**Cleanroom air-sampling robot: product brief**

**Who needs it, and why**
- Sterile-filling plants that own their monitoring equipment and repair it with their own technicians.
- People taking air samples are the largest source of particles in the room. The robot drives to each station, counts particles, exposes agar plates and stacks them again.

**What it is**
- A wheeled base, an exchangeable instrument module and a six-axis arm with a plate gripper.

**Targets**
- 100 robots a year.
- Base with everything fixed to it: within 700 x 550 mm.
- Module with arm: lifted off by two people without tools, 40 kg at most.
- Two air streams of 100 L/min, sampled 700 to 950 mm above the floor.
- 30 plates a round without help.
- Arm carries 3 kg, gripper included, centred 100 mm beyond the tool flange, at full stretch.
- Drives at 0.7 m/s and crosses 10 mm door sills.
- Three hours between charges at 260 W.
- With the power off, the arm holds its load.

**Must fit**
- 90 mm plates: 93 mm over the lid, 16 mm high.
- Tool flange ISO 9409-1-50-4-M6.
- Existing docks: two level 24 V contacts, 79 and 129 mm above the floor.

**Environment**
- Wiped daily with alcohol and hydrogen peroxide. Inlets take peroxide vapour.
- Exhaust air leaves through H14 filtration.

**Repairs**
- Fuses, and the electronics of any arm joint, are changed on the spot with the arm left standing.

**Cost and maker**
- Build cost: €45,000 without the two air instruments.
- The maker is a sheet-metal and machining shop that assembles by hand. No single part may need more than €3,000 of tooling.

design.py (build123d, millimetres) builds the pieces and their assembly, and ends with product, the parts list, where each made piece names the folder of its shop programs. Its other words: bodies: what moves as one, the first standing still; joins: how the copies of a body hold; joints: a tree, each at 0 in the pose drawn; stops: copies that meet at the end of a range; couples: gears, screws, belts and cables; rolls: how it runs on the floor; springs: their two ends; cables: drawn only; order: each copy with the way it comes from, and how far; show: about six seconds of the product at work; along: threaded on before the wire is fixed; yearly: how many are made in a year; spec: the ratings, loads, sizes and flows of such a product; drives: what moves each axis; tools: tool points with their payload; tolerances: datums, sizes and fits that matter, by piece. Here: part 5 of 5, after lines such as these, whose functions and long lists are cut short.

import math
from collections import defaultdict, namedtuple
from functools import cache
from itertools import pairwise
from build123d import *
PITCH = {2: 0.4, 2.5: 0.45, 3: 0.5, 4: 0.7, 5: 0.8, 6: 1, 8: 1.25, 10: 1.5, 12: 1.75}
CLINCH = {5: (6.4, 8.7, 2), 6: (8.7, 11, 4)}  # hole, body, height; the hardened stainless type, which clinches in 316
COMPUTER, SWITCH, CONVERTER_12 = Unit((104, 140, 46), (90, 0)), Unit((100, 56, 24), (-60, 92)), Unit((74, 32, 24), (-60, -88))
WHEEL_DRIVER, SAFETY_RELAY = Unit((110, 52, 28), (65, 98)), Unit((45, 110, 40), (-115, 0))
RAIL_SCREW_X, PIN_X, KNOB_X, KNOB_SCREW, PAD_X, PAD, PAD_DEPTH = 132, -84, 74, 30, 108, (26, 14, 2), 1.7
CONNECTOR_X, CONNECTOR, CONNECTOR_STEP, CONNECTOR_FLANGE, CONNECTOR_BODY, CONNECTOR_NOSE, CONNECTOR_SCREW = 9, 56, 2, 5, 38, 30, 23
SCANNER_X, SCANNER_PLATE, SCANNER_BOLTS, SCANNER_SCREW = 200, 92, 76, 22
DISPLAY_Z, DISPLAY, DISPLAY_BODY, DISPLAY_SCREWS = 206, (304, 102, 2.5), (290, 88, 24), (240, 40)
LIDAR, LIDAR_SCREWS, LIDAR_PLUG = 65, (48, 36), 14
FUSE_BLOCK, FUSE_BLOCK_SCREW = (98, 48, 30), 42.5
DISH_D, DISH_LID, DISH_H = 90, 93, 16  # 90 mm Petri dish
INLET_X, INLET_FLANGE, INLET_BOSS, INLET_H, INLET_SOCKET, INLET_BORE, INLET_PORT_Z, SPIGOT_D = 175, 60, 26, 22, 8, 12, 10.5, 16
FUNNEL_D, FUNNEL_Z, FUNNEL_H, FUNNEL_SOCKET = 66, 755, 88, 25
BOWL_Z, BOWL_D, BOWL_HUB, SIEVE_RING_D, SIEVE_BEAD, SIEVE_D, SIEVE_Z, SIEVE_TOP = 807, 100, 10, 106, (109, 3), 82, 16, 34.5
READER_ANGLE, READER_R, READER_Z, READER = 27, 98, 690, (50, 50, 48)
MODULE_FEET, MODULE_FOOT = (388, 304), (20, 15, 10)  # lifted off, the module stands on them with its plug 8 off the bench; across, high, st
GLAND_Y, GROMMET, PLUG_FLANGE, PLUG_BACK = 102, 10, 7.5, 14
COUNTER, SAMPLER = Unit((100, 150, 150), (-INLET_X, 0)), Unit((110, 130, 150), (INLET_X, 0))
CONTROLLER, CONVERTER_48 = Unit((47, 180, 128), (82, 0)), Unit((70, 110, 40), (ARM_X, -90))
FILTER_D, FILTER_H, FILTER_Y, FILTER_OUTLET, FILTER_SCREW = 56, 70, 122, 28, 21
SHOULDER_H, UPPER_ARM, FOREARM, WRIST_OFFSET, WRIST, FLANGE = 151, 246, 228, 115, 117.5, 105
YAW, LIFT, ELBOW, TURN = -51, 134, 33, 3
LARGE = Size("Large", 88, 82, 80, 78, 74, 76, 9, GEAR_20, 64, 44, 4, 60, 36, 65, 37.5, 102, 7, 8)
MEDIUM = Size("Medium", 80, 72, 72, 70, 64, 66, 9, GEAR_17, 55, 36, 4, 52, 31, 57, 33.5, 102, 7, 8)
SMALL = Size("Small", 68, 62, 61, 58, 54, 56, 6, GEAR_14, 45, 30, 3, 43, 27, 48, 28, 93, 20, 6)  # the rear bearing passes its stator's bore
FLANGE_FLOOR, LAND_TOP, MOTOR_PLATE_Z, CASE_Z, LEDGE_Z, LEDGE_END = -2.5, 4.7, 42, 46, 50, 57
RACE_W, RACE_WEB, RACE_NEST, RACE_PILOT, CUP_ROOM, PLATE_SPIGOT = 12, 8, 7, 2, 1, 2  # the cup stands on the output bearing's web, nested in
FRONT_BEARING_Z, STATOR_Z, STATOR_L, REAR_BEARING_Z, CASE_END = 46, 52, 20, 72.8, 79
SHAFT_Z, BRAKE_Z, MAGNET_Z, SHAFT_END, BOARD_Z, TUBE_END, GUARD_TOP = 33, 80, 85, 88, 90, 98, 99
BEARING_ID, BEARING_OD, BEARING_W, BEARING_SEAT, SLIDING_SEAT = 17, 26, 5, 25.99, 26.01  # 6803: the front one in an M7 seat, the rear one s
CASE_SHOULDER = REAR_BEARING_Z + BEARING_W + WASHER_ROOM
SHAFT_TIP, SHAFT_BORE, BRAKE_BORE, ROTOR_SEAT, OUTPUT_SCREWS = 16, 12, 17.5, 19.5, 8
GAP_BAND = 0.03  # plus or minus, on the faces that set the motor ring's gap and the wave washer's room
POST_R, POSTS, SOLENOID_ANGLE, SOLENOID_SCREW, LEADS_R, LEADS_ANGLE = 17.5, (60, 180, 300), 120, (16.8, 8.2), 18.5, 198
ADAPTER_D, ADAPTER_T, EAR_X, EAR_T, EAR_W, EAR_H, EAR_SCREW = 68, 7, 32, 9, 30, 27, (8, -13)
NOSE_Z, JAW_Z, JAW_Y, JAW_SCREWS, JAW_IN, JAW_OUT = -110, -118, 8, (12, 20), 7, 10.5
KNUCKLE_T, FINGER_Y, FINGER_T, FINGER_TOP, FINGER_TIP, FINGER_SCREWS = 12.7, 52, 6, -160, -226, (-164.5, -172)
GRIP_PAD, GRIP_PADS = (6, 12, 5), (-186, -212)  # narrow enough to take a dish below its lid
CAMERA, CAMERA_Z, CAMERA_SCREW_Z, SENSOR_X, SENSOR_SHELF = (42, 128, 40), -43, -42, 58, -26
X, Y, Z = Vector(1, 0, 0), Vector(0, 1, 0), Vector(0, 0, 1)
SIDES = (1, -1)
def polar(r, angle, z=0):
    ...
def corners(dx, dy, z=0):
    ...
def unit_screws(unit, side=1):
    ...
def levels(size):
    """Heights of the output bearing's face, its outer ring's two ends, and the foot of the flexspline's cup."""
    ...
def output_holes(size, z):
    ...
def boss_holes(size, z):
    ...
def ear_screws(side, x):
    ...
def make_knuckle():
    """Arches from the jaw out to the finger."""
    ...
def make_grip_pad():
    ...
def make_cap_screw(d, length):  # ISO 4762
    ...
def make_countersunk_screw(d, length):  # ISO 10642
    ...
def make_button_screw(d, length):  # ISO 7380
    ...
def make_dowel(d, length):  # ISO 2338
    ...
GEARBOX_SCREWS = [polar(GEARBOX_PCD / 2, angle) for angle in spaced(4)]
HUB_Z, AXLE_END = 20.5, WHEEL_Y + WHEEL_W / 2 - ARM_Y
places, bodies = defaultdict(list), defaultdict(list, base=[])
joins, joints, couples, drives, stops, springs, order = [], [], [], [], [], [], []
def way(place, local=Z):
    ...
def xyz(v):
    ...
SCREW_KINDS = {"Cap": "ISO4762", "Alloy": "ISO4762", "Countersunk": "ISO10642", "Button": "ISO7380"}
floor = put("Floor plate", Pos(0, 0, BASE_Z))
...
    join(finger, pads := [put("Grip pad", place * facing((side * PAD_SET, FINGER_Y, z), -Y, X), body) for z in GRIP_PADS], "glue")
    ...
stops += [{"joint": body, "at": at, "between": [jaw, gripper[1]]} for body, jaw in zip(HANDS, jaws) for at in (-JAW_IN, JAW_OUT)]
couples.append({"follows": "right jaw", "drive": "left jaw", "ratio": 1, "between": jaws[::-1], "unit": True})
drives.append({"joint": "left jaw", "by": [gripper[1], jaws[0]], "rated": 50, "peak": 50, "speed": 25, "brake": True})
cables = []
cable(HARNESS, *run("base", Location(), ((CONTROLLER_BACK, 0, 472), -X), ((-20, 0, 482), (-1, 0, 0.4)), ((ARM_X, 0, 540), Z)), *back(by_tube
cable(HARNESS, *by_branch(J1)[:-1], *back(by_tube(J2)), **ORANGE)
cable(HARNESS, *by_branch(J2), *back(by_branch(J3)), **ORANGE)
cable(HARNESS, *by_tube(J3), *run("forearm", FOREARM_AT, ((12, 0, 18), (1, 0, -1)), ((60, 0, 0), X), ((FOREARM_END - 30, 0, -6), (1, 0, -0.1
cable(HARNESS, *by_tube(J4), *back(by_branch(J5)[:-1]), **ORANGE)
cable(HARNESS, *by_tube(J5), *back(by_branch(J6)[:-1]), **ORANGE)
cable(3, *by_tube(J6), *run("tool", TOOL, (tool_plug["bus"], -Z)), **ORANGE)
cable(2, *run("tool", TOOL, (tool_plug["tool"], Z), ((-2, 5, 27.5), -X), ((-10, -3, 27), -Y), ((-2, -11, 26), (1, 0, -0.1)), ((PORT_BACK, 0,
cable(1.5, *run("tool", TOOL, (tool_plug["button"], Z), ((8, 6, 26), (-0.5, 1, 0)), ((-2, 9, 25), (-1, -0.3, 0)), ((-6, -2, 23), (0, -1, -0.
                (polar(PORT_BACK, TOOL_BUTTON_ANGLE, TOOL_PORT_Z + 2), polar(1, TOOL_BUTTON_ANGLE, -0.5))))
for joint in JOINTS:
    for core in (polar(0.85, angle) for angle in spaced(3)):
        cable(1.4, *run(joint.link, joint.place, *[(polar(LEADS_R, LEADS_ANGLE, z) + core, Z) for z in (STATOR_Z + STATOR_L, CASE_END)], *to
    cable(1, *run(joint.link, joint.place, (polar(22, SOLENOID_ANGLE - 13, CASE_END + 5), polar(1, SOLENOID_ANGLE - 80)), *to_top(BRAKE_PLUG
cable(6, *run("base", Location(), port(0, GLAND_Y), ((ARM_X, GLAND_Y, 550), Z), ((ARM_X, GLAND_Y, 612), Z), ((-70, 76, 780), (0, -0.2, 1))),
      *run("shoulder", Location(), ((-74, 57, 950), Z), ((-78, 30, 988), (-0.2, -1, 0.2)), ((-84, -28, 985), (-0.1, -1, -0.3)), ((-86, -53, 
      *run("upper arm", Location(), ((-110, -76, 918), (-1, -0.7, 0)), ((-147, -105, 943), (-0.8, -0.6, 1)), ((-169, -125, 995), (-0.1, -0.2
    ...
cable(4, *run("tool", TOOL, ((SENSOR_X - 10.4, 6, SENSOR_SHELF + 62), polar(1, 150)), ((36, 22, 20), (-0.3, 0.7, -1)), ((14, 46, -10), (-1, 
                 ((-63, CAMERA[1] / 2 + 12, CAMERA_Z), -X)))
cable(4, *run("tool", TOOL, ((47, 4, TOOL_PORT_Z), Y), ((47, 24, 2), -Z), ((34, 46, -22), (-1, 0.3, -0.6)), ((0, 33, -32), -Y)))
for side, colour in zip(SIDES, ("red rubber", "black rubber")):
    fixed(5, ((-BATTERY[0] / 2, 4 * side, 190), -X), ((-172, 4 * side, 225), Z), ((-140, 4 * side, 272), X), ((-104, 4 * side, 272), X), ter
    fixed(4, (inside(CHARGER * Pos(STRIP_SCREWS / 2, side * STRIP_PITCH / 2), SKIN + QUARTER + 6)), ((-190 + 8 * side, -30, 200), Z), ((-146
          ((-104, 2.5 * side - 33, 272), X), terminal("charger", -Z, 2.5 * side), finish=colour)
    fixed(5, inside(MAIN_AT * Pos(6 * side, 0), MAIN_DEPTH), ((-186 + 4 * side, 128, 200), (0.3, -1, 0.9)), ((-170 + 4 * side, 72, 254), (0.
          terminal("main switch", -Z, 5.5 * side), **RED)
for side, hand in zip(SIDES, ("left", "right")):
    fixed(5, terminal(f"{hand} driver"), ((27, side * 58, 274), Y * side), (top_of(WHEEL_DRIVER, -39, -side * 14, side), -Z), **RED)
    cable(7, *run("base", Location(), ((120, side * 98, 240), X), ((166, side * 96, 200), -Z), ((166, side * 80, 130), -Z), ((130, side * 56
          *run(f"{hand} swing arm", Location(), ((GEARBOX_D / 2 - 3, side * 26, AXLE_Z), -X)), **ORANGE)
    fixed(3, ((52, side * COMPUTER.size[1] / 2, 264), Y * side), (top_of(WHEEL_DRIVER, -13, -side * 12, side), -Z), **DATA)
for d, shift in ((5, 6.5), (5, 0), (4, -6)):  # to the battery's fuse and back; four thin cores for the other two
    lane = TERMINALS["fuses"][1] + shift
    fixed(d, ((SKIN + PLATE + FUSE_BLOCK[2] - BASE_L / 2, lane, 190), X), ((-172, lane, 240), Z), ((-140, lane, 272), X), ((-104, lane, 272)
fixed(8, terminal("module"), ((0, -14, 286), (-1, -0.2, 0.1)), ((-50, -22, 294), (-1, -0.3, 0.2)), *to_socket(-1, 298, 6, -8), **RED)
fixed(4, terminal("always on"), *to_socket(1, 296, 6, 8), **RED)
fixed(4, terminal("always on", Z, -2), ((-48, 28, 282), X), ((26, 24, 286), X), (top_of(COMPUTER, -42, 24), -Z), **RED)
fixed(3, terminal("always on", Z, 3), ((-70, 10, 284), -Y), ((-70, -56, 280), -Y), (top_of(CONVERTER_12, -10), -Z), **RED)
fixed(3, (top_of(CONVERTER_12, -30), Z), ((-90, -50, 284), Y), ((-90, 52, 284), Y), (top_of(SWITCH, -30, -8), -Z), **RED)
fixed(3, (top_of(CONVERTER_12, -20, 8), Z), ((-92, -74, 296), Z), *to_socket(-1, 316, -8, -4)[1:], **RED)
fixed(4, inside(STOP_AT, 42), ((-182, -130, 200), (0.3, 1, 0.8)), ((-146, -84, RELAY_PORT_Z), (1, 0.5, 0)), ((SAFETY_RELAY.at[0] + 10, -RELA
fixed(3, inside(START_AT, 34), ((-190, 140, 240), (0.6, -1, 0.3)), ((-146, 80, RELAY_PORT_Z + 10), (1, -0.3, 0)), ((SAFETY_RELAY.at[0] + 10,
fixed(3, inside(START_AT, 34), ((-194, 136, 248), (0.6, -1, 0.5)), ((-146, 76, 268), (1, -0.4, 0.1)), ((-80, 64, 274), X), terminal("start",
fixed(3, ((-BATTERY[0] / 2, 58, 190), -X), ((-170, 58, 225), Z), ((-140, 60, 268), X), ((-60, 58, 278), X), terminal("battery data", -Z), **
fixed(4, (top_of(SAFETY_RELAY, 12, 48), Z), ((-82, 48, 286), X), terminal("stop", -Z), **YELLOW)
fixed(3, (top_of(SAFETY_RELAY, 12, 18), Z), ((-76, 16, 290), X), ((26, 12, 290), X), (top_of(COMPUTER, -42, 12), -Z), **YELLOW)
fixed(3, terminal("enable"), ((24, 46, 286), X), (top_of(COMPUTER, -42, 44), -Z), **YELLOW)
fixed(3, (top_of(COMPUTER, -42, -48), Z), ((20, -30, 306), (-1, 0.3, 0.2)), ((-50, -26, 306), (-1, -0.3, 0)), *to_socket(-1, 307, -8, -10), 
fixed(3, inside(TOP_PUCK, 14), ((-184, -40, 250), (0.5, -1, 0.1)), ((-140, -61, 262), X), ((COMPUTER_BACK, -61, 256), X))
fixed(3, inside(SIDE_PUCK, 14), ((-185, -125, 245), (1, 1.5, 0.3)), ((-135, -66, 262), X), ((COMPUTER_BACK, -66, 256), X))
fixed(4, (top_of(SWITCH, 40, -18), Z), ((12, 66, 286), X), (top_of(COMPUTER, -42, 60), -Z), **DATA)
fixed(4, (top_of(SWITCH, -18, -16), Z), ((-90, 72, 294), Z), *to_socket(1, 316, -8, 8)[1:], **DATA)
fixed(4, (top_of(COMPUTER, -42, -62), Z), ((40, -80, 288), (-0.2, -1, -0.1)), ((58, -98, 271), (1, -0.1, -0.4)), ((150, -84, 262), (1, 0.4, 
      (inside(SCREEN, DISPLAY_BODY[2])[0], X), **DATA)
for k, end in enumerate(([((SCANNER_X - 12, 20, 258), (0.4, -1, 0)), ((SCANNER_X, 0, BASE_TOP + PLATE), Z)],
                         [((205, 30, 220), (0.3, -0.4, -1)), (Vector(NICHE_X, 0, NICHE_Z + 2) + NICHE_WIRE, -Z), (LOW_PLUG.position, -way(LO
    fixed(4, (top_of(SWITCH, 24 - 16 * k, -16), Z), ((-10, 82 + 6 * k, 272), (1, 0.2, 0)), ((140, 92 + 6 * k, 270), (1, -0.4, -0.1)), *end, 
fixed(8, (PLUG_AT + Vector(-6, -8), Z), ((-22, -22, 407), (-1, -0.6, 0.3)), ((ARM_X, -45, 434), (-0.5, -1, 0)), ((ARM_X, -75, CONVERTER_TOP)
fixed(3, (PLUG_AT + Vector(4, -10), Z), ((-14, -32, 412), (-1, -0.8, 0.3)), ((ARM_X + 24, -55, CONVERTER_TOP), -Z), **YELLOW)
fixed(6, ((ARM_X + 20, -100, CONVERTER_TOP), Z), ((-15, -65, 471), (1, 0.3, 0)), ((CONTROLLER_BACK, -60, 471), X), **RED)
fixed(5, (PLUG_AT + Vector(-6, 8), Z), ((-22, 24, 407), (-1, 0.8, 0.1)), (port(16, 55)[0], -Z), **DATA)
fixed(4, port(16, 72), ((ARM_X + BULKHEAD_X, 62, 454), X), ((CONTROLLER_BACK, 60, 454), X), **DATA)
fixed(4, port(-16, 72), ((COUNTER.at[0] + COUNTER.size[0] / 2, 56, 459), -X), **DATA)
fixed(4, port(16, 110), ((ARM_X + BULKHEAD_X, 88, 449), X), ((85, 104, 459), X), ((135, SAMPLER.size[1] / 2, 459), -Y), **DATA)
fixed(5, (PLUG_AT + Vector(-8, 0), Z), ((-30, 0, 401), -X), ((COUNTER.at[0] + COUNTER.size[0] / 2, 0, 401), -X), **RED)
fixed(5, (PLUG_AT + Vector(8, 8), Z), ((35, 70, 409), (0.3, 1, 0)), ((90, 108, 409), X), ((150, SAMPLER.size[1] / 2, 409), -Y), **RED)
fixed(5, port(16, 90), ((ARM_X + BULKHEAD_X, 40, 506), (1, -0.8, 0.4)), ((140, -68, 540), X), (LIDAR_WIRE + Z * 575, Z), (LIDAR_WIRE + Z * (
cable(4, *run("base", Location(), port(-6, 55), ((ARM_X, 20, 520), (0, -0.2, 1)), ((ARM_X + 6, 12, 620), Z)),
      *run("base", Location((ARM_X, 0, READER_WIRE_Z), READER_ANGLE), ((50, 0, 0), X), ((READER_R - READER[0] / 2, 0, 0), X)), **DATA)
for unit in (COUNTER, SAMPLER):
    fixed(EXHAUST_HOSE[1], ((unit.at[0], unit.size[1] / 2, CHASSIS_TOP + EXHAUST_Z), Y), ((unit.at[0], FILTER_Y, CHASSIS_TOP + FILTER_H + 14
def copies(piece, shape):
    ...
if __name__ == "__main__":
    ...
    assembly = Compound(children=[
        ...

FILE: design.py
        *copies("Grip pad", make_grip_pad()),  # Grip pad
        *copies("Knuckle", make_knuckle()),  # Knuckle
        *copies("Dowel 2x6", make_dowel(2, 6)),  # Dowel 2x6
        *copies("Alloy screw M3x12", make_cap_screw(3, 12)),  # Alloy screw M3x12
        *copies("Alloy screw M3x20", make_cap_screw(3, 20)),  # Alloy screw M3x20
        *copies("Alloy screw M3x45", make_cap_screw(3, 45)),  # Alloy screw M3x45
        *copies("Alloy screw M3x50", make_cap_screw(3, 50)),  # Alloy screw M3x50
        *copies("Alloy screw M4x10", make_cap_screw(4, 10)),  # Alloy screw M4x10
        *copies("Alloy screw M4x12", make_cap_screw(4, 12)),  # Alloy screw M4x12
        *copies("Alloy screw M4x16", make_cap_screw(4, 16)),  # Alloy screw M4x16
        *copies("Alloy screw M5x10", make_cap_screw(5, 10)),  # Alloy screw M5x10
        *copies("Button screw M3x6", make_button_screw(3, 6)),  # Button screw M3x6
        *copies("Button screw M3x10", make_button_screw(3, 10)),  # Button screw M3x10
        *copies("Button screw M4x10", make_button_screw(4, 10)),  # Button screw M4x10
        *copies("Button screw M5x8", make_button_screw(5, 8)),  # Button screw M5x8
        *copies("Cap screw M2x6", make_cap_screw(2, 6)),  # Cap screw M2x6
        *copies("Cap screw M2.5x5", make_cap_screw(2.5, 5)),  # Cap screw M2.5x5
        *copies("Cap screw M2.5x25", make_cap_screw(2.5, 25)),  # Cap screw M2.5x25
        *copies("Cap screw M3x6", make_cap_screw(3, 6)),  # Cap screw M3x6
        *copies("Cap screw M3x8", make_cap_screw(3, 8)),  # Cap screw M3x8
        *copies("Cap screw M3x12", make_cap_screw(3, 12)),  # Cap screw M3x12
        *copies("Cap screw M3x16", make_cap_screw(3, 16)),  # Cap screw M3x16
        *copies("Cap screw M3x20", make_cap_screw(3, 20)),  # Cap screw M3x20
        *copies("Cap screw M3x25", make_cap_screw(3, 25)),  # Cap screw M3x25
        *copies("Cap screw M3x35", make_cap_screw(3, 35)),  # Cap screw M3x35
        *copies("Cap screw M3x40", make_cap_screw(3, 40)),  # Cap screw M3x40
        *copies("Cap screw M3x55", make_cap_screw(3, 55)),  # Cap screw M3x55
        *copies("Cap screw M4x8", make_cap_screw(4, 8)),  # Cap screw M4x8
        *copies("Cap screw M4x10", make_cap_screw(4, 10)),  # Cap screw M4x10
        *copies("Cap screw M4x12", make_cap_screw(4, 12)),  # Cap screw M4x12
        *copies("Cap screw M4x20", make_cap_screw(4, 20)),  # Cap screw M4x20
        *copies("Cap screw M4x25", make_cap_screw(4, 25)),  # Cap screw M4x25
        *copies("Cap screw M5x8", make_cap_screw(5, 8)),  # Cap screw M5x8
        *copies("Cap screw M5x10", make_cap_screw(5, 10)),  # Cap screw M5x10
        *copies("Cap screw M5x30", make_cap_screw(5, 30)),  # Cap screw M5x30
        *copies("Cap screw M5x45", make_cap_screw(5, 45)),  # Cap screw M5x45
        *copies("Cap screw M5x50", make_cap_screw(5, 50)),  # Cap screw M5x50
        *copies("Cap screw M6x12", make_cap_screw(6, 12)),  # Cap screw M6x12
        *copies("Cap screw M6x16", make_cap_screw(6, 16)),  # Cap screw M6x16
        *copies("Cap screw M6x20", make_cap_screw(6, 20)),  # Cap screw M6x20
        *copies("Cap screw M6x30", make_cap_screw(6, 30)),  # Cap screw M6x30
        *copies("Cap screw M6x70", make_cap_screw(6, 70)),  # Cap screw M6x70
        *copies("Cap screw M8x12", make_cap_screw(8, 12)),  # Cap screw M8x12
        *copies("Cap screw M8x100", make_cap_screw(8, 100)),  # Cap screw M8x100
        *copies("Cap screw M10x25", make_cap_screw(10, 25)),  # Cap screw M10x25
        *copies("Countersunk screw M3x8", make_countersunk_screw(3, 8)),  # Countersunk screw M3x8
        *copies("Countersunk screw M3x10", make_countersunk_screw(3, 10)),  # Countersunk screw M3x10
        *copies("Countersunk screw M3x16", make_countersunk_screw(3, 16)),  # Countersunk screw M3x16
        *copies("Countersunk screw M4x16", make_countersunk_screw(4, 16)),  # Countersunk screw M4x16
        *copies("Countersunk screw M5x20", make_countersunk_screw(5, 20)),  # Countersunk screw M5x20
        *copies("Countersunk screw M6x16", make_countersunk_screw(6, 16)),  # Countersunk screw M6x16
    ])


def made(material, finish, **words):
    return {"material": material, "finish": finish, **words}


def bought(name, finish=None, grams=None, **words):
    return {"bought": name, **({"finish": finish} if finish else {}), **({"grams": grams} if grams else {}), **words}


def thread(d, at, heading, length, male=False, pitch=None):
    return {"male": male, "d": d, "pitch": pitch or PITCH[d], "from": xyz(Vector(at)), "to": xyz(Vector(at) + heading * length)}


def threads(d, spots, heading, length):
    return [thread(d, at, heading, length) for at in spots]


def cased(name, finish, grams, unit):
    return bought(name, finish, grams, threads=threads(4, [p - Vector(unit.at) for p in unit_screws(unit)], Z, 9))


STAINLESS, ALUMINIUM, CASTING = "stainless steel 316", "aluminium 6061-T6", "aluminium A356"
STEEL, SATIN, WHITE, BLACK = "stainless steel", "aluminium", "white paint", "black plastic"
GEARMOTOR = "brushless gear motor 24 V 150 W with planetary gearbox 20:1, encoder and power-off brake, 5 N m at the wheel"
WHEEL, CASTOR = "polyurethane drive wheel 150 x 42 with keyway", "stainless swivel castor 50 with polyurethane wheel"
LIDAR_3D, LIDAR_2D, STOP = "3D lidar 12 V 6.5 W, 65 x 65 x 60", "2D lidar 12 V 3 W", "emergency stop button 22 mm with guard, two break contacts 24 V 3 A"
GRIPPER, DISTANCE = "electric parallel gripper 24 V 20 W, servo motor with power-off brake, rack and pinion, stroke 35, 50 N", "distance sensor M18 12 V 1 W"
BRAKE, MAIN_SWITCH = "brake solenoid 48 V 2 W with spring-loaded pin", "battery main switch 32 V 63 A, worked by a key, for a 30 mm hole"
pieces = {
    "Floor plate": made(STAINLESS, STEEL),
    "Frame side": made(STAINLESS, STEEL),
    "Battery tray": made(STAINLESS, STEEL),
    "Castor bracket": made(STAINLESS, STEEL),
    "Spring bracket": made(STAINLESS, STEEL),
    "Pivot axle": made(STAINLESS, STEEL),
    "Base top": made(STAINLESS, STEEL),
    "Front panel": made(STAINLESS, STEEL),
    "Rear panel": made(STAINLESS, STEEL),
    "Side panel": made(STAINLESS, STEEL),
    "Hood lug": made(STAINLESS, STEEL),
    "Niche": made(STAINLESS, STEEL),
    "Niche cheek": made(STAINLESS, STEEL),
    "Tower wall": made(STAINLESS, STEEL),
    "Tower rim": made(STAINLESS, STEEL),
    "Tower lid": made(STAINLESS, STEEL),
    "Fuse rim": made(STAINLESS, STEEL),
    "Fuse cover": made(STAINLESS, STEEL),
    "Scanner plate": made(STAINLESS, STEEL),
    "Display clamp": made(STAINLESS, STEEL),
    "Module floor": made(STAINLESS, STEEL),
    "Module end": made(STAINLESS, STEEL),
    "Module side": made(STAINLESS, STEEL),
    "Groove lip": made("aluminium 5052-H32", SATIN),
    "Deck": made("aluminium 5052-H32", SATIN),
    "Deck tab": made("aluminium 5052-H32", SATIN),
    "Pedestal": made(STAINLESS, STEEL),
    "Pedestal ring": made(STAINLESS, STEEL),
    "Reader shelf": made(STAINLESS, STEEL),
    "Probe flange": made(STAINLESS, STEEL),
    "Sampler flange": made(STAINLESS, STEEL),
    "Probe stem": made(STAINLESS, STEEL),
    "Sampler stem": made(STAINLESS, STEEL),
    "Funnel": made(STAINLESS, STEEL),
    "Sampler bowl": made(STAINLESS, STEEL),
    "Sieve ring": made(STAINLESS, STEEL),
    "Sieve": made(STAINLESS, STEEL),
    "Sampler cover": made(STAINLESS, STEEL),
    "Funnel cap": made(STAINLESS, STEEL),
    "Lid post": made(STAINLESS, STEEL),
    "Lid disc": made(STAINLESS, STEEL),
    "Holder top": made(STAINLESS, STEEL),
    "Wire tube": made(STAINLESS, STEEL),
    "Swing arm": made(ALUMINIUM, SATIN),
    "Rail": made(ALUMINIUM, SATIN),
    "Module chassis": made(ALUMINIUM, SATIN),
    "Bulkhead": made(ALUMINIUM, SATIN),
    "Arm plate": made(ALUMINIUM, SATIN),
    "Rack foot": made(ALUMINIUM, SATIN),
    "Rack rod": made(ALUMINIUM, SATIN),
    "Rack collar": made(ALUMINIUM, SATIN),
    "Lidar post": made(ALUMINIUM, SATIN),
    "Large output flange": made(ALUMINIUM, SATIN),
    "Medium output flange": made(ALUMINIUM, SATIN),
    "Small output flange": made(ALUMINIUM, SATIN),
    "Large motor plate": made(ALUMINIUM, SATIN),
    "Medium motor plate": made(ALUMINIUM, SATIN),
    "Small motor plate": made(ALUMINIUM, SATIN),
    "Large motor case": made(ALUMINIUM, SATIN),
    "Medium motor case": made(ALUMINIUM, SATIN),
    "Small motor case": made(ALUMINIUM, SATIN),
    "Large cap": made(ALUMINIUM, SATIN),
    "Elbow cap": made(ALUMINIUM, SATIN),
    "Wrist cap": made(ALUMINIUM, SATIN),
    "Tool cap": made(ALUMINIUM, SATIN),
    "Tool adapter": made(ALUMINIUM, SATIN),
    "Camera plate": made(ALUMINIUM, SATIN),
    "Knuckle": made(ALUMINIUM, SATIN),
    "Electronics tray": made("aluminium 5052-H32", SATIN),
    "Sensor bracket": made("aluminium 5052-H32", SATIN),
    "Foot": made(ALUMINIUM, WHITE),
    "Upper arm": made(ALUMINIUM, WHITE),
    "Tool flange": made(ALUMINIUM, WHITE),
    "Large housing": made(CASTING, WHITE),
    "Elbow housing": made(CASTING, WHITE),
    "Wrist 1 housing": made(CASTING, WHITE),
    "Wrist 2 housing": made(CASTING, WHITE),
    "Wrist 3 housing": made(CASTING, WHITE),
    "Forearm": made(CASTING, WHITE),
    "Finger": made(ALUMINIUM, "black paint"),
    "Rotor shaft": made("alloy steel 42CrMo4", "steel"),
    "Brake wheel": made("alloy steel 42CrMo4", "steel"),
    "Wheel spring": made("spring steel", "steel"),
    "Charging plate": made("acetal (POM)", BLACK),
    "Charging backing": made("acetal (POM)", BLACK),
    "Charging block": made("acetal (POM)", BLACK),
    "Lid stand": made("acetal (POM)", "white plastic"),
    "Pin holder": made("acetal (POM)", "white plastic"),
    "Charging strip": made("brass C360", "nickel"),
    "Battery pad": made("foam", "black rubber"),
    "Display gasket": made("foam", "black rubber"),
    "Deck gasket": made("foam", "black rubber"),
    "Bumper": made("rubber EPDM", "black rubber"),
    "Rail pad": made("rubber EPDM", "black rubber"),
    "Grip pad": made("rubber EPDM", "black rubber"),
    "Foot plug": made("rubber EPDM", "black rubber"),
    "Large band": made("silicone", "#85837f rubber"),
    "Medium band": made("silicone", "#85837f rubber"),
    "Small band": made("silicone", "#85837f rubber"),
    "Large gasket": made("silicone", "#85837f rubber"),
    "Medium gasket": made("silicone", "#85837f rubber"),
    "Small gasket": made("silicone", "#85837f rubber"),
    "Fuse gasket": made("silicone", "#85837f rubber"),
    "Flexible plate": made("PA12", "white plastic"),
    "Power board": made("FR4", "green plastic"),
    "Driver board": made("FR4", "green plastic"),
    "Tool board": made("FR4", "green plastic"),
    "Gearmotor": bought(GEARMOTOR, "black paint", 2100, threads=threads(5, GEARBOX_SCREWS, -Z, 13)),
    "Gearmotor shaft": bought(GEARMOTOR, "steel", 200, threads=threads(6, [Z * (AXLE_END - 1)], -Z, 16)),
    "Wheel hub": bought(WHEEL, SATIN, 700),
    "Tyre": bought(WHEEL, "dark grey plastic", 260),
    "Large washer": bought("washer DIN 440 M6", STEEL, 5),
    "Pivot bush": bought("flanged plain bush 16 x 18 x 20", "bronze", 12),
    "Castor plate": bought(CASTOR, STEEL, 95),
    "Castor fork": bought(CASTOR, STEEL, 75),
    "Castor wheel": bought(CASTOR, "dark grey plastic", 50),
    "Battery": bought("LiFePO4 battery 24 V 960 Wh with protection board, thermistor, wake input and CAN", "#24364f plastic", 14000),
    "Computer": cased("fanless industrial computer 24 V 25 W with Wi-Fi, CAN and inertial unit", "dark grey paint", 900, COMPUTER),
    "Ethernet switch": cased("Ethernet switch 12 V 3 W with power feed to its ports", "blue paint", 200, SWITCH),
    "Converter 12 V": cased("DC converter 24 V to 12 V 5 A", SATIN, 110, CONVERTER_12),
    "Safety relay": cased("safety relay 24 V 3 W, two channels, monitored reset, feedback loop, two outputs delayed 0.5 s", "yellow plastic", 240, SAFETY_RELAY),
    "Wheel driver": cased("servo driver 24 V 20 A with CAN and brake output", "black paint", 260, WHEEL_DRIVER),
    "Particle counter": cased("laser particle counter 100 L/min with blower and flow sensor, 24 V 60 W", STEEL, 2200, COUNTER),
    "Air sampler": cased("air sampler unit 100 L/min with blower and mass flow meter, 24 V 17 W", STEEL, 1500, SAMPLER),
    "Arm controller": cased("arm controller 48 V 15 A with braking clamp", "dark grey paint", 1100, CONTROLLER),
    "Converter 48 V": cased("DC converter 24 V to 48 V 12.5 A with enable input, 0.25 W when off", SATIN, 600, CONVERTER_48),
    "Exhaust filter": bought("HEPA filter capsule H14", "white plastic", 70, threads=threads(4, [X * side * FILTER_SCREW for side in SIDES], Z, 9)),
    "Inlet hose": bought("silicone hose 15 x 21", "white rubber", 11, material="silicone"),
    "Hose clip": bought("snap-grip hose clip 20 to 23", "white plastic", 1, material="PA6", flexible=True),
    "Vapour fitting": bought("push-in fitting M5 with check valve", BLACK, 4, threads=[thread(5, (0, 0, 0), -Z, 5, True)]),
    "Port washer": bought("sealing washer 5 x 9 x 1, FKM", "black rubber", 0.08, material="rubber FKM"),
    "Connector socket": bought("floating blind-mate socket 24 V 40 A with Ethernet", SATIN, 90, threads=threads(3, [(k * CONNECTOR_SCREW, k * CONNECTOR_SCREW, 0) for k in SIDES], Z, CONNECTOR_FLANGE)),
    "Connector plug": bought("blind-mate plug 24 V 40 A with Ethernet, sprung contacts", BLACK, 70, threads=threads(3, [(k * CONNECTOR_SCREW, -k * CONNECTOR_SCREW, 0) for k in SIDES], Z, PLUG_FLANGE)),
    "Large antenna": bought("puck antenna 76, mobile network", BLACK, 90, threads=[thread(12, (0, 0, 0), -Z, 14, True)]),
    "Small antenna": bought("puck antenna 48, Wi-Fi", BLACK, 45, threads=[thread(12, (0, 0, 0), -Z, 14, True)]),
    "Stop button": bought(STOP, "yellow plastic", 45, threads=[thread(22, (0, 0, 0), -Z, 14, True, 1.5)]),
    "Stop cap": bought(STOP, "red plastic", 10),
    "Start button": bought("push button 22 mm, two make contacts 24 V 3 A", STEEL, 35, threads=[thread(22, (0, 0, 0), -Z, 14, True, 1.5)]),
    "Panel nut M22": bought("panel nut M22 x 1.5", STEEL, 7, threads=[thread(22, (0, 0, 0), Z, 4, False, 1.5)]),
    "Main switch": bought(MAIN_SWITCH, BLACK, 85, threads=[thread(30, (0, 0, 0), -Z, 14, True, 1.5)]),
    "Main switch barrel": bought(MAIN_SWITCH, STEEL, 18),
    "Fuse block": bought("block for three blade fuses to 40 A, 32 V, with terminals behind", BLACK, 130, threads=threads(3, [X * side * FUSE_BLOCK_SCREW for side in SIDES], -Z, 9)),
    "Panel nut M30": bought("panel nut M30 x 1.5", STEEL, 13, threads=[thread(30, (0, 0, 0), Z, 4, False, 1.5)]),
    "Display": bought("bar display 12 V 6 W with glass front", "#15171a plastic", 520, threads=threads(4, corners(*DISPLAY_SCREWS, -DISPLAY_BODY[2]), Z, 9)),
    "Scanner": bought(LIDAR_2D, SATIN, 100, threads=threads(3, [(k * SCANNER_SCREW, k * SCANNER_SCREW, 0) for k in SIDES], Z, 7)),
    "Scanner head": bought(LIDAR_2D, BLACK, 60),
    "Lidar": bought(LIDAR_3D, SATIN, 215, threads=threads(3, corners(*LIDAR_SCREWS), Z, 8)),
    "Lidar dome": bought(LIDAR_3D, "#0c1a48 plastic", 40),
    "Lidar plug": bought(LIDAR_3D, BLACK, 10),
    "Code reader": bought("code reader 12 V 3 W", SATIN, 140, threads=threads(4, [Y * side * (READER[1] / 2 - 14) for side in SIDES], Z, 9)),
    "Cable gland": bought("cable gland M12 x 1.5", STEEL, 14, threads=[thread(12, (0, 0, 0), -Z, 8, True, 1.5)]),
    "Gland nut": bought("gland nut M12 x 1.5", STEEL, 2, threads=[thread(12, (0, 0, 0), Z, 3, False, 1.5)]),
    "Locating pin": bought("locating pin 8 with tapered tip and M6 stud", STEEL, 7, threads=[thread(6, (0, 0, 0), -Z, 10, True)]),
    "Large locating pin": bought("locating pin 10 with tapered tip and M6 stud", STEEL, 10, threads=[thread(6, (0, 0, 0), -Z, 10, True)]),
    "Insulating sleeve": bought("insulating sleeve 5.3 x 8 x 14", "white plastic", 0.5, material="PA6"),
    "Grommet": bought("push-in grommet 10", "black rubber", 0.5, material="rubber EPDM"),
    "Module foot": bought("buffer foot 20 x 15, EPDM on a stainless plate with M6 x 10 stud", "black rubber", 11, threads=[thread(6, (0, 0, 0), -Z, MODULE_FOOT[2], True)]),
    "Knob": bought("star knob screw M6 x 30", STEEL, 37, threads=[thread(6, (0, 0, 0), -Z, KNOB_SCREW, True)]),
    "Empty plate": bought("Petri dish 90 with lid", "clear", 15, material="PS", prop=True),
    "Agar plate": bought("agar plate 90 with lid", "#f1e9d2 plastic", 40, material="PS", prop=True),
    "Bearing outer ring": bought("BEARING 6803"),
    "Bearing inner ring": bought("BEARING 6803"),
    "Wave washer": bought("wave washer 21 x 25.8 x 0.3 for ball bearings, four waves, 0.9 free, 68 N at 0.4", "steel", 0.4, material="spring steel", flexible=True),
    "Rotor seal": bought("lip seal 17 x 24 x 4", "black rubber", 1, material="rubber FKM"),
    "Tube bush": bought("sintered plain bush 9.55 x 12.7 x 4.76", "bronze", 2),
    "Motor encoder ring": bought("encoder ring 28, two tracks of 32 and 31 pole pairs, on a push-on hub 16", "dark grey plastic", 6),
    **{piece: bought(f"tolerance ring 16 x 17.5 x 5, slipping at {torque} N m", STEEL, 0.5) for piece, torque in SLIP_RINGS.values()},
    "Sealing washer": bought("sealing washer 3 x 5.5 x 0.5", "white plastic", 0.02, material="PA6"),
    "Joint encoder ring": bought("encoder ring 28, two tracks of 32 and 31 pole pairs, on a push-on hub 9.5", "dark grey plastic", 8),
    "Brake solenoid": bought(BRAKE, "blue plastic", 7),
    "Brake pin": bought(BRAKE, "steel", 0.7),
    "Board spacer": bought("spacer 2.7 x 5 x 11, length within 0.05", "brass", 1),
    "Forearm clip": bought("cable clip with strap, 64", "#d9d9d6 plastic", 3, material="PA6", flexible=True),
    "Wrist clip": bought("cable clip with strap, 68", "#d9d9d6 plastic", 3, material="PA6", flexible=True),
    "Tool socket": bought("panel socket M8 with plug, 5 poles, 24 V 1.5 A, with loose cores 70 long", BLACK, 10, threads=[thread(8, (0, 0, 0), -Z, 14, True, 1)]),
    "Teach button": bought("push button 8 mm, 24 V, with loose cores 50 long", "grey paint", 5, threads=[thread(8, (0, 0, 0), -Z, 14, True, 1)]),
    "Gripper": bought(GRIPPER, WHITE, 400, threads=[thread(4, spot.position, -way(spot), 10) for side in SIDES for spot in ear_screws(side, EAR_X)]),
    "Gripper nose": bought(GRIPPER, BLACK, 60),
    "Gripper jaw": bought(GRIPPER, STEEL, 20, threads=threads(3, [(0, y, JAW_Z) for y in JAW_SCREWS], Z, 7)),
    "Camera": bought("depth camera 12 V 3 W", "#b9b7b2 paint", 180,
                     threads=threads(3, [(CAMERA[0] / 2, k * EAR_SCREW[0], CAMERA_SCREW_Z - CAMERA_Z) for k in SIDES], -X, 7)),
    "Distance sensor": bought(DISTANCE, STEEL, 70, threads=[thread(18, (0, 0, 0), -Z, 39, True, 1)]),
    "Sensor plug": bought(DISTANCE, BLACK, 10),
    "Standoff M3": bought("STANDOFF M3x8"),
    "Clinch nut M5": bought("CLINCH M5"),
    "Clinch nut M6": bought("self-clinching nut M6, hardened stainless, for stainless sheet to 90 HRB", STEEL, 2.3, threads=[thread(6, (0, 0, -0.9), Z, CLINCH[6][2] + 0.9)]),
    "Nut M4": bought("ISO4032 M4", STEEL),
    "Thin nut M12": bought("ISO4035 M12", STEEL),
    "Thin nut M20": bought("ISO4035 M20x1.5", STEEL),
    "Spring washer M5": bought("conical spring washer DIN 6796 M5", STEEL, 0.7),
    "Dowel 2x6": bought("ISO2338 2x6", STEEL),
    "Dowel 3x8": bought("ISO2338 3x8", STEEL),
    "Dowel 3x30": bought("ISO2338 3x30", STEEL),
    "Dowel 4x6": bought("ISO2338 4x6", STEEL),
    "Dowel 4x10": bought("ISO2338 4x10", STEEL),
    "Dowel 5x12": bought("ISO2338 5x12", STEEL),
    "Dowel 6x12": bought("ISO2338 6x12", STEEL),
    "Dowel 8x24": bought("ISO2338 8x24", STEEL),
}
for size, watts, grams in ((LARGE, 220, (102, 35, 100, 175, 200, 230, 80)), (MEDIUM, 140, (68, 26, 56, 140, 145, 170, 55)), (SMALL, 70, (42, 16, 32, 120, 100, 115, 35))):
    big, gear, level = size.name, size.gear, levels(size)
    reducer = f"strain wave reducer size {gear.size}, 100:1, long-cup component set CSG-{gear.size}-100-2A with solid wave generator"
    race = f"crossed roller bearing {gear.bore} x {size.bore} x {RACE_WEB + RACE_NEST} with mounting holes, for the output of a size {gear.size} cup"
    motor = f"frameless servo motor {size.motor} x {STATOR_L}, 48 V {watts} W"
    for (piece, name, finish), g in zip((("circular spline", reducer, "steel"), ("flexspline", reducer, "steel"), ("wave generator", reducer, "steel"), ("outer race", race, "steel"),
                                        ("inner race", race, "steel"), ("stator", motor, "copper"), ("rotor", motor, "blackened steel")), grams):
        pieces[f"{big} {piece}"] = bought(name, finish, g)
    pieces[f"{big} inner race"]["threads"] = threads(size.out_screw, output_holes(size, level.face), Z, RACE_WEB - 0.5) + threads(gear.boss_screw, boss_holes(size, level.cup), -Z, RACE_WEB)
    pieces[f"{big} output seal"] = bought(f"lip seal {size.land} x {size.bore} x 4", "black rubber", 5, material="rubber FKM")

for piece in places:
    if " screw " in piece:
        pieces[piece] = bought(f"{SCREW_KINDS[piece.split()[0]]} {piece.split()[-1]}", "blackened steel" if piece.startswith("Alloy") else STEEL)
    elif "bought" not in pieces[piece]:
        pieces[piece]["folder"] = piece.lower().replace(" ", "_")


def close_faces(datum, *others):
    """Faces, each by a radius and its height, that are held close to the first."""
    return {"general": "ISO 2768-mK", "datums": [[datum[0], 0, datum[1]]], "features": [{"at": xyz((r, 0, z)), "place": GAP_BAND} for r, z in others]}


ROTOR_SHOULDER_R, SEAT_SHOULDER_R = (BEARING_ID + ROTOR_SEAT) / 4, BEARING_OD / 2 - 0.5
tolerances = {"Rotor shaft": close_faces((ROTOR_SHOULDER_R, FRONT_BEARING_Z + BEARING_W), (ROTOR_SHOULDER_R, REAR_BEARING_Z), ((SHAFT_BORE + SHAFT_TIP) / 4, SHAFT_END))}
for size in (LARGE, MEDIUM, SMALL):
    parting = size.bore / 2 - 0.6, CASE_Z
    tolerances[f"{size.name} motor plate"] = close_faces(parting, (SEAT_SHOULDER_R, FRONT_BEARING_Z))
    tolerances[f"{size.name} motor case"] = close_faces(parting, (SEAT_SHOULDER_R, CASE_SHOULDER), (POST_R, CASE_END))


def bent_to(wrist, short=0):
    """J1 to J4, elbow up and J5 level, that put the wrist so far short of a place; and the azimuth of J2."""
    x, y, up = wrist - SHOULDER
    ahead = math.sqrt(x * x + y * y - WRIST_OFFSET ** 2)
    yaw = math.degrees(math.atan2(y, x) - math.atan2(ahead, WRIST_OFFSET))
    span, slope = math.hypot(ahead - short, up), math.degrees(math.atan2(up, ahead - short))
    lift, rise = (slope + side * math.degrees(math.acos((a * a + span * span - b * b) / (2 * a * span))) for side, a, b in ((1, UPPER_ARM, FOREARM), (-1, FOREARM, UPPER_ARM)))
    return yaw - YAW, lift - LIFT, rise - lift - ELBOW + LIFT, rise - ELBOW, yaw


def pose(*angles):
    return {joint.name: round(angle, 2) for joint, angle in zip(JOINTS, angles)}


def upright(flange):
    """The tool looks down from this place."""
    j1, j2, j3, j4, _ = bent_to(flange + Z * FLANGE, WRIST)
    return pose(j1, j2, j3, j4, 0, 0)


def lying(grip, azimuth):
    """The gripper lies level, its camera on top, and has this place between its pads; it comes from that azimuth."""
    j1, j2, j3, j4, yaw = bent_to(grip + polar(FLANGE - sum(GRIP_PADS) / 2, azimuth, WRIST))
    return pose(j1, j2, j3, j4 + 90, azimuth - yaw - 90, YAW + 90 - TURN)


DISH_GRIP = TAKEN + Z * (KNUCKLE_T / 2 + 1)
DISH_JAW = math.sqrt((DISH_D / 2) ** 2 - ((GRIP_PADS[0] - GRIP_PADS[1] - GRIP_PAD[1]) / 2) ** 2) - FINGER_Y + GRIP_PAD[2]
HEAD_GRIP, HEAD_JAW, HEAD_LIFT = Vector(INLET_X, 0, BOWL_Z + 17 - GRIP_PADS[1]), SIEVE_RING_D / 2 - FINGER_Y + GRIP_PAD[2], 40
show = [
    {"move": {"roll": 400, "left jaw": JAW_OUT, **upright(HEAD_GRIP + Z * HEAD_LIFT)}, "seconds": 1.1},
    {"move": upright(HEAD_GRIP), "seconds": 0.3},
    {"move": {"left jaw": HEAD_JAW}, "seconds": 0.2},
    *[{"move": {**upright(HEAD_GRIP + Z * HEAD_LIFT * k / 2), "sieve head": HEAD_LIFT * k / 2}, "seconds": 0.2, "steady": True} for k in (1, 2, 1, 0)],
    {"move": {"left jaw": JAW_OUT}, "seconds": 0.2},
    {"move": upright(HEAD_GRIP + Z * 2 * HEAD_LIFT), "seconds": 0.3},
    {"move": lying(DISH_GRIP + Z * (PLATE_LIFT + 20), -90), "seconds": 1.4},
    *[{"move": lying(DISH_GRIP + Z * PLATE_LIFT * k / 3, -90), "seconds": 0.3, "steady": True} for k in (2, 1, 0)],
    {"move": {"left jaw": round(DISH_JAW, 1)}, "seconds": 0.5},
    *[{"move": {**lying(DISH_GRIP + Z * PLATE_LIFT * k / 6, -90), "plate": PLATE_LIFT * k / 6}, "seconds": 0.18, "steady": True} for k in range(1, 7)],
]

product = {
    "name": "Cleanroom air-sampling robot",
    "yearly": 100,
    "pieces": pieces,
    "bodies": dict(bodies),
    "joins": joins,
    "joints": joints,
    "stops": stops,
    "couples": couples,
    "springs": springs,
    "drives": drives,
    "tools": [{"on": tool_flange, "at": xyz(TOOL.position), "payload_kg": 3}],
    "rolls": {"along": [1, 0, 0], "wheels": tyres + [[f"castor roll {k}", f"Castor wheel-{k}"] for k in range(1, 5)]},
    "cables": cables,
    "tolerances": tolerances,
    "order": order,
    "show": show,
    "spec": {
        "size": [603, 484, None],
        "grams": 90000,
        "volts": 24,
        "watts": 260,
        # Each stream goes on through its instrument's blower and an exhaust hose to a filter in the module's floor
        "flows": [{"of": "air", "bar": 0.05, "in": [-INLET_X, 0, FUNNEL_Z + FUNNEL_H - 10], "out": [-INLET_X, 0, HOSE_Z + 5], "bore": 10},
                  {"of": "air", "bar": 0.05, "in": [INLET_X, 0, BOWL_Z + 10], "out": [INLET_X, 0, HOSE_Z + 5], "bore": 10}],
        "mates": [[tool_flange, "PCD 50"]],
    },
}
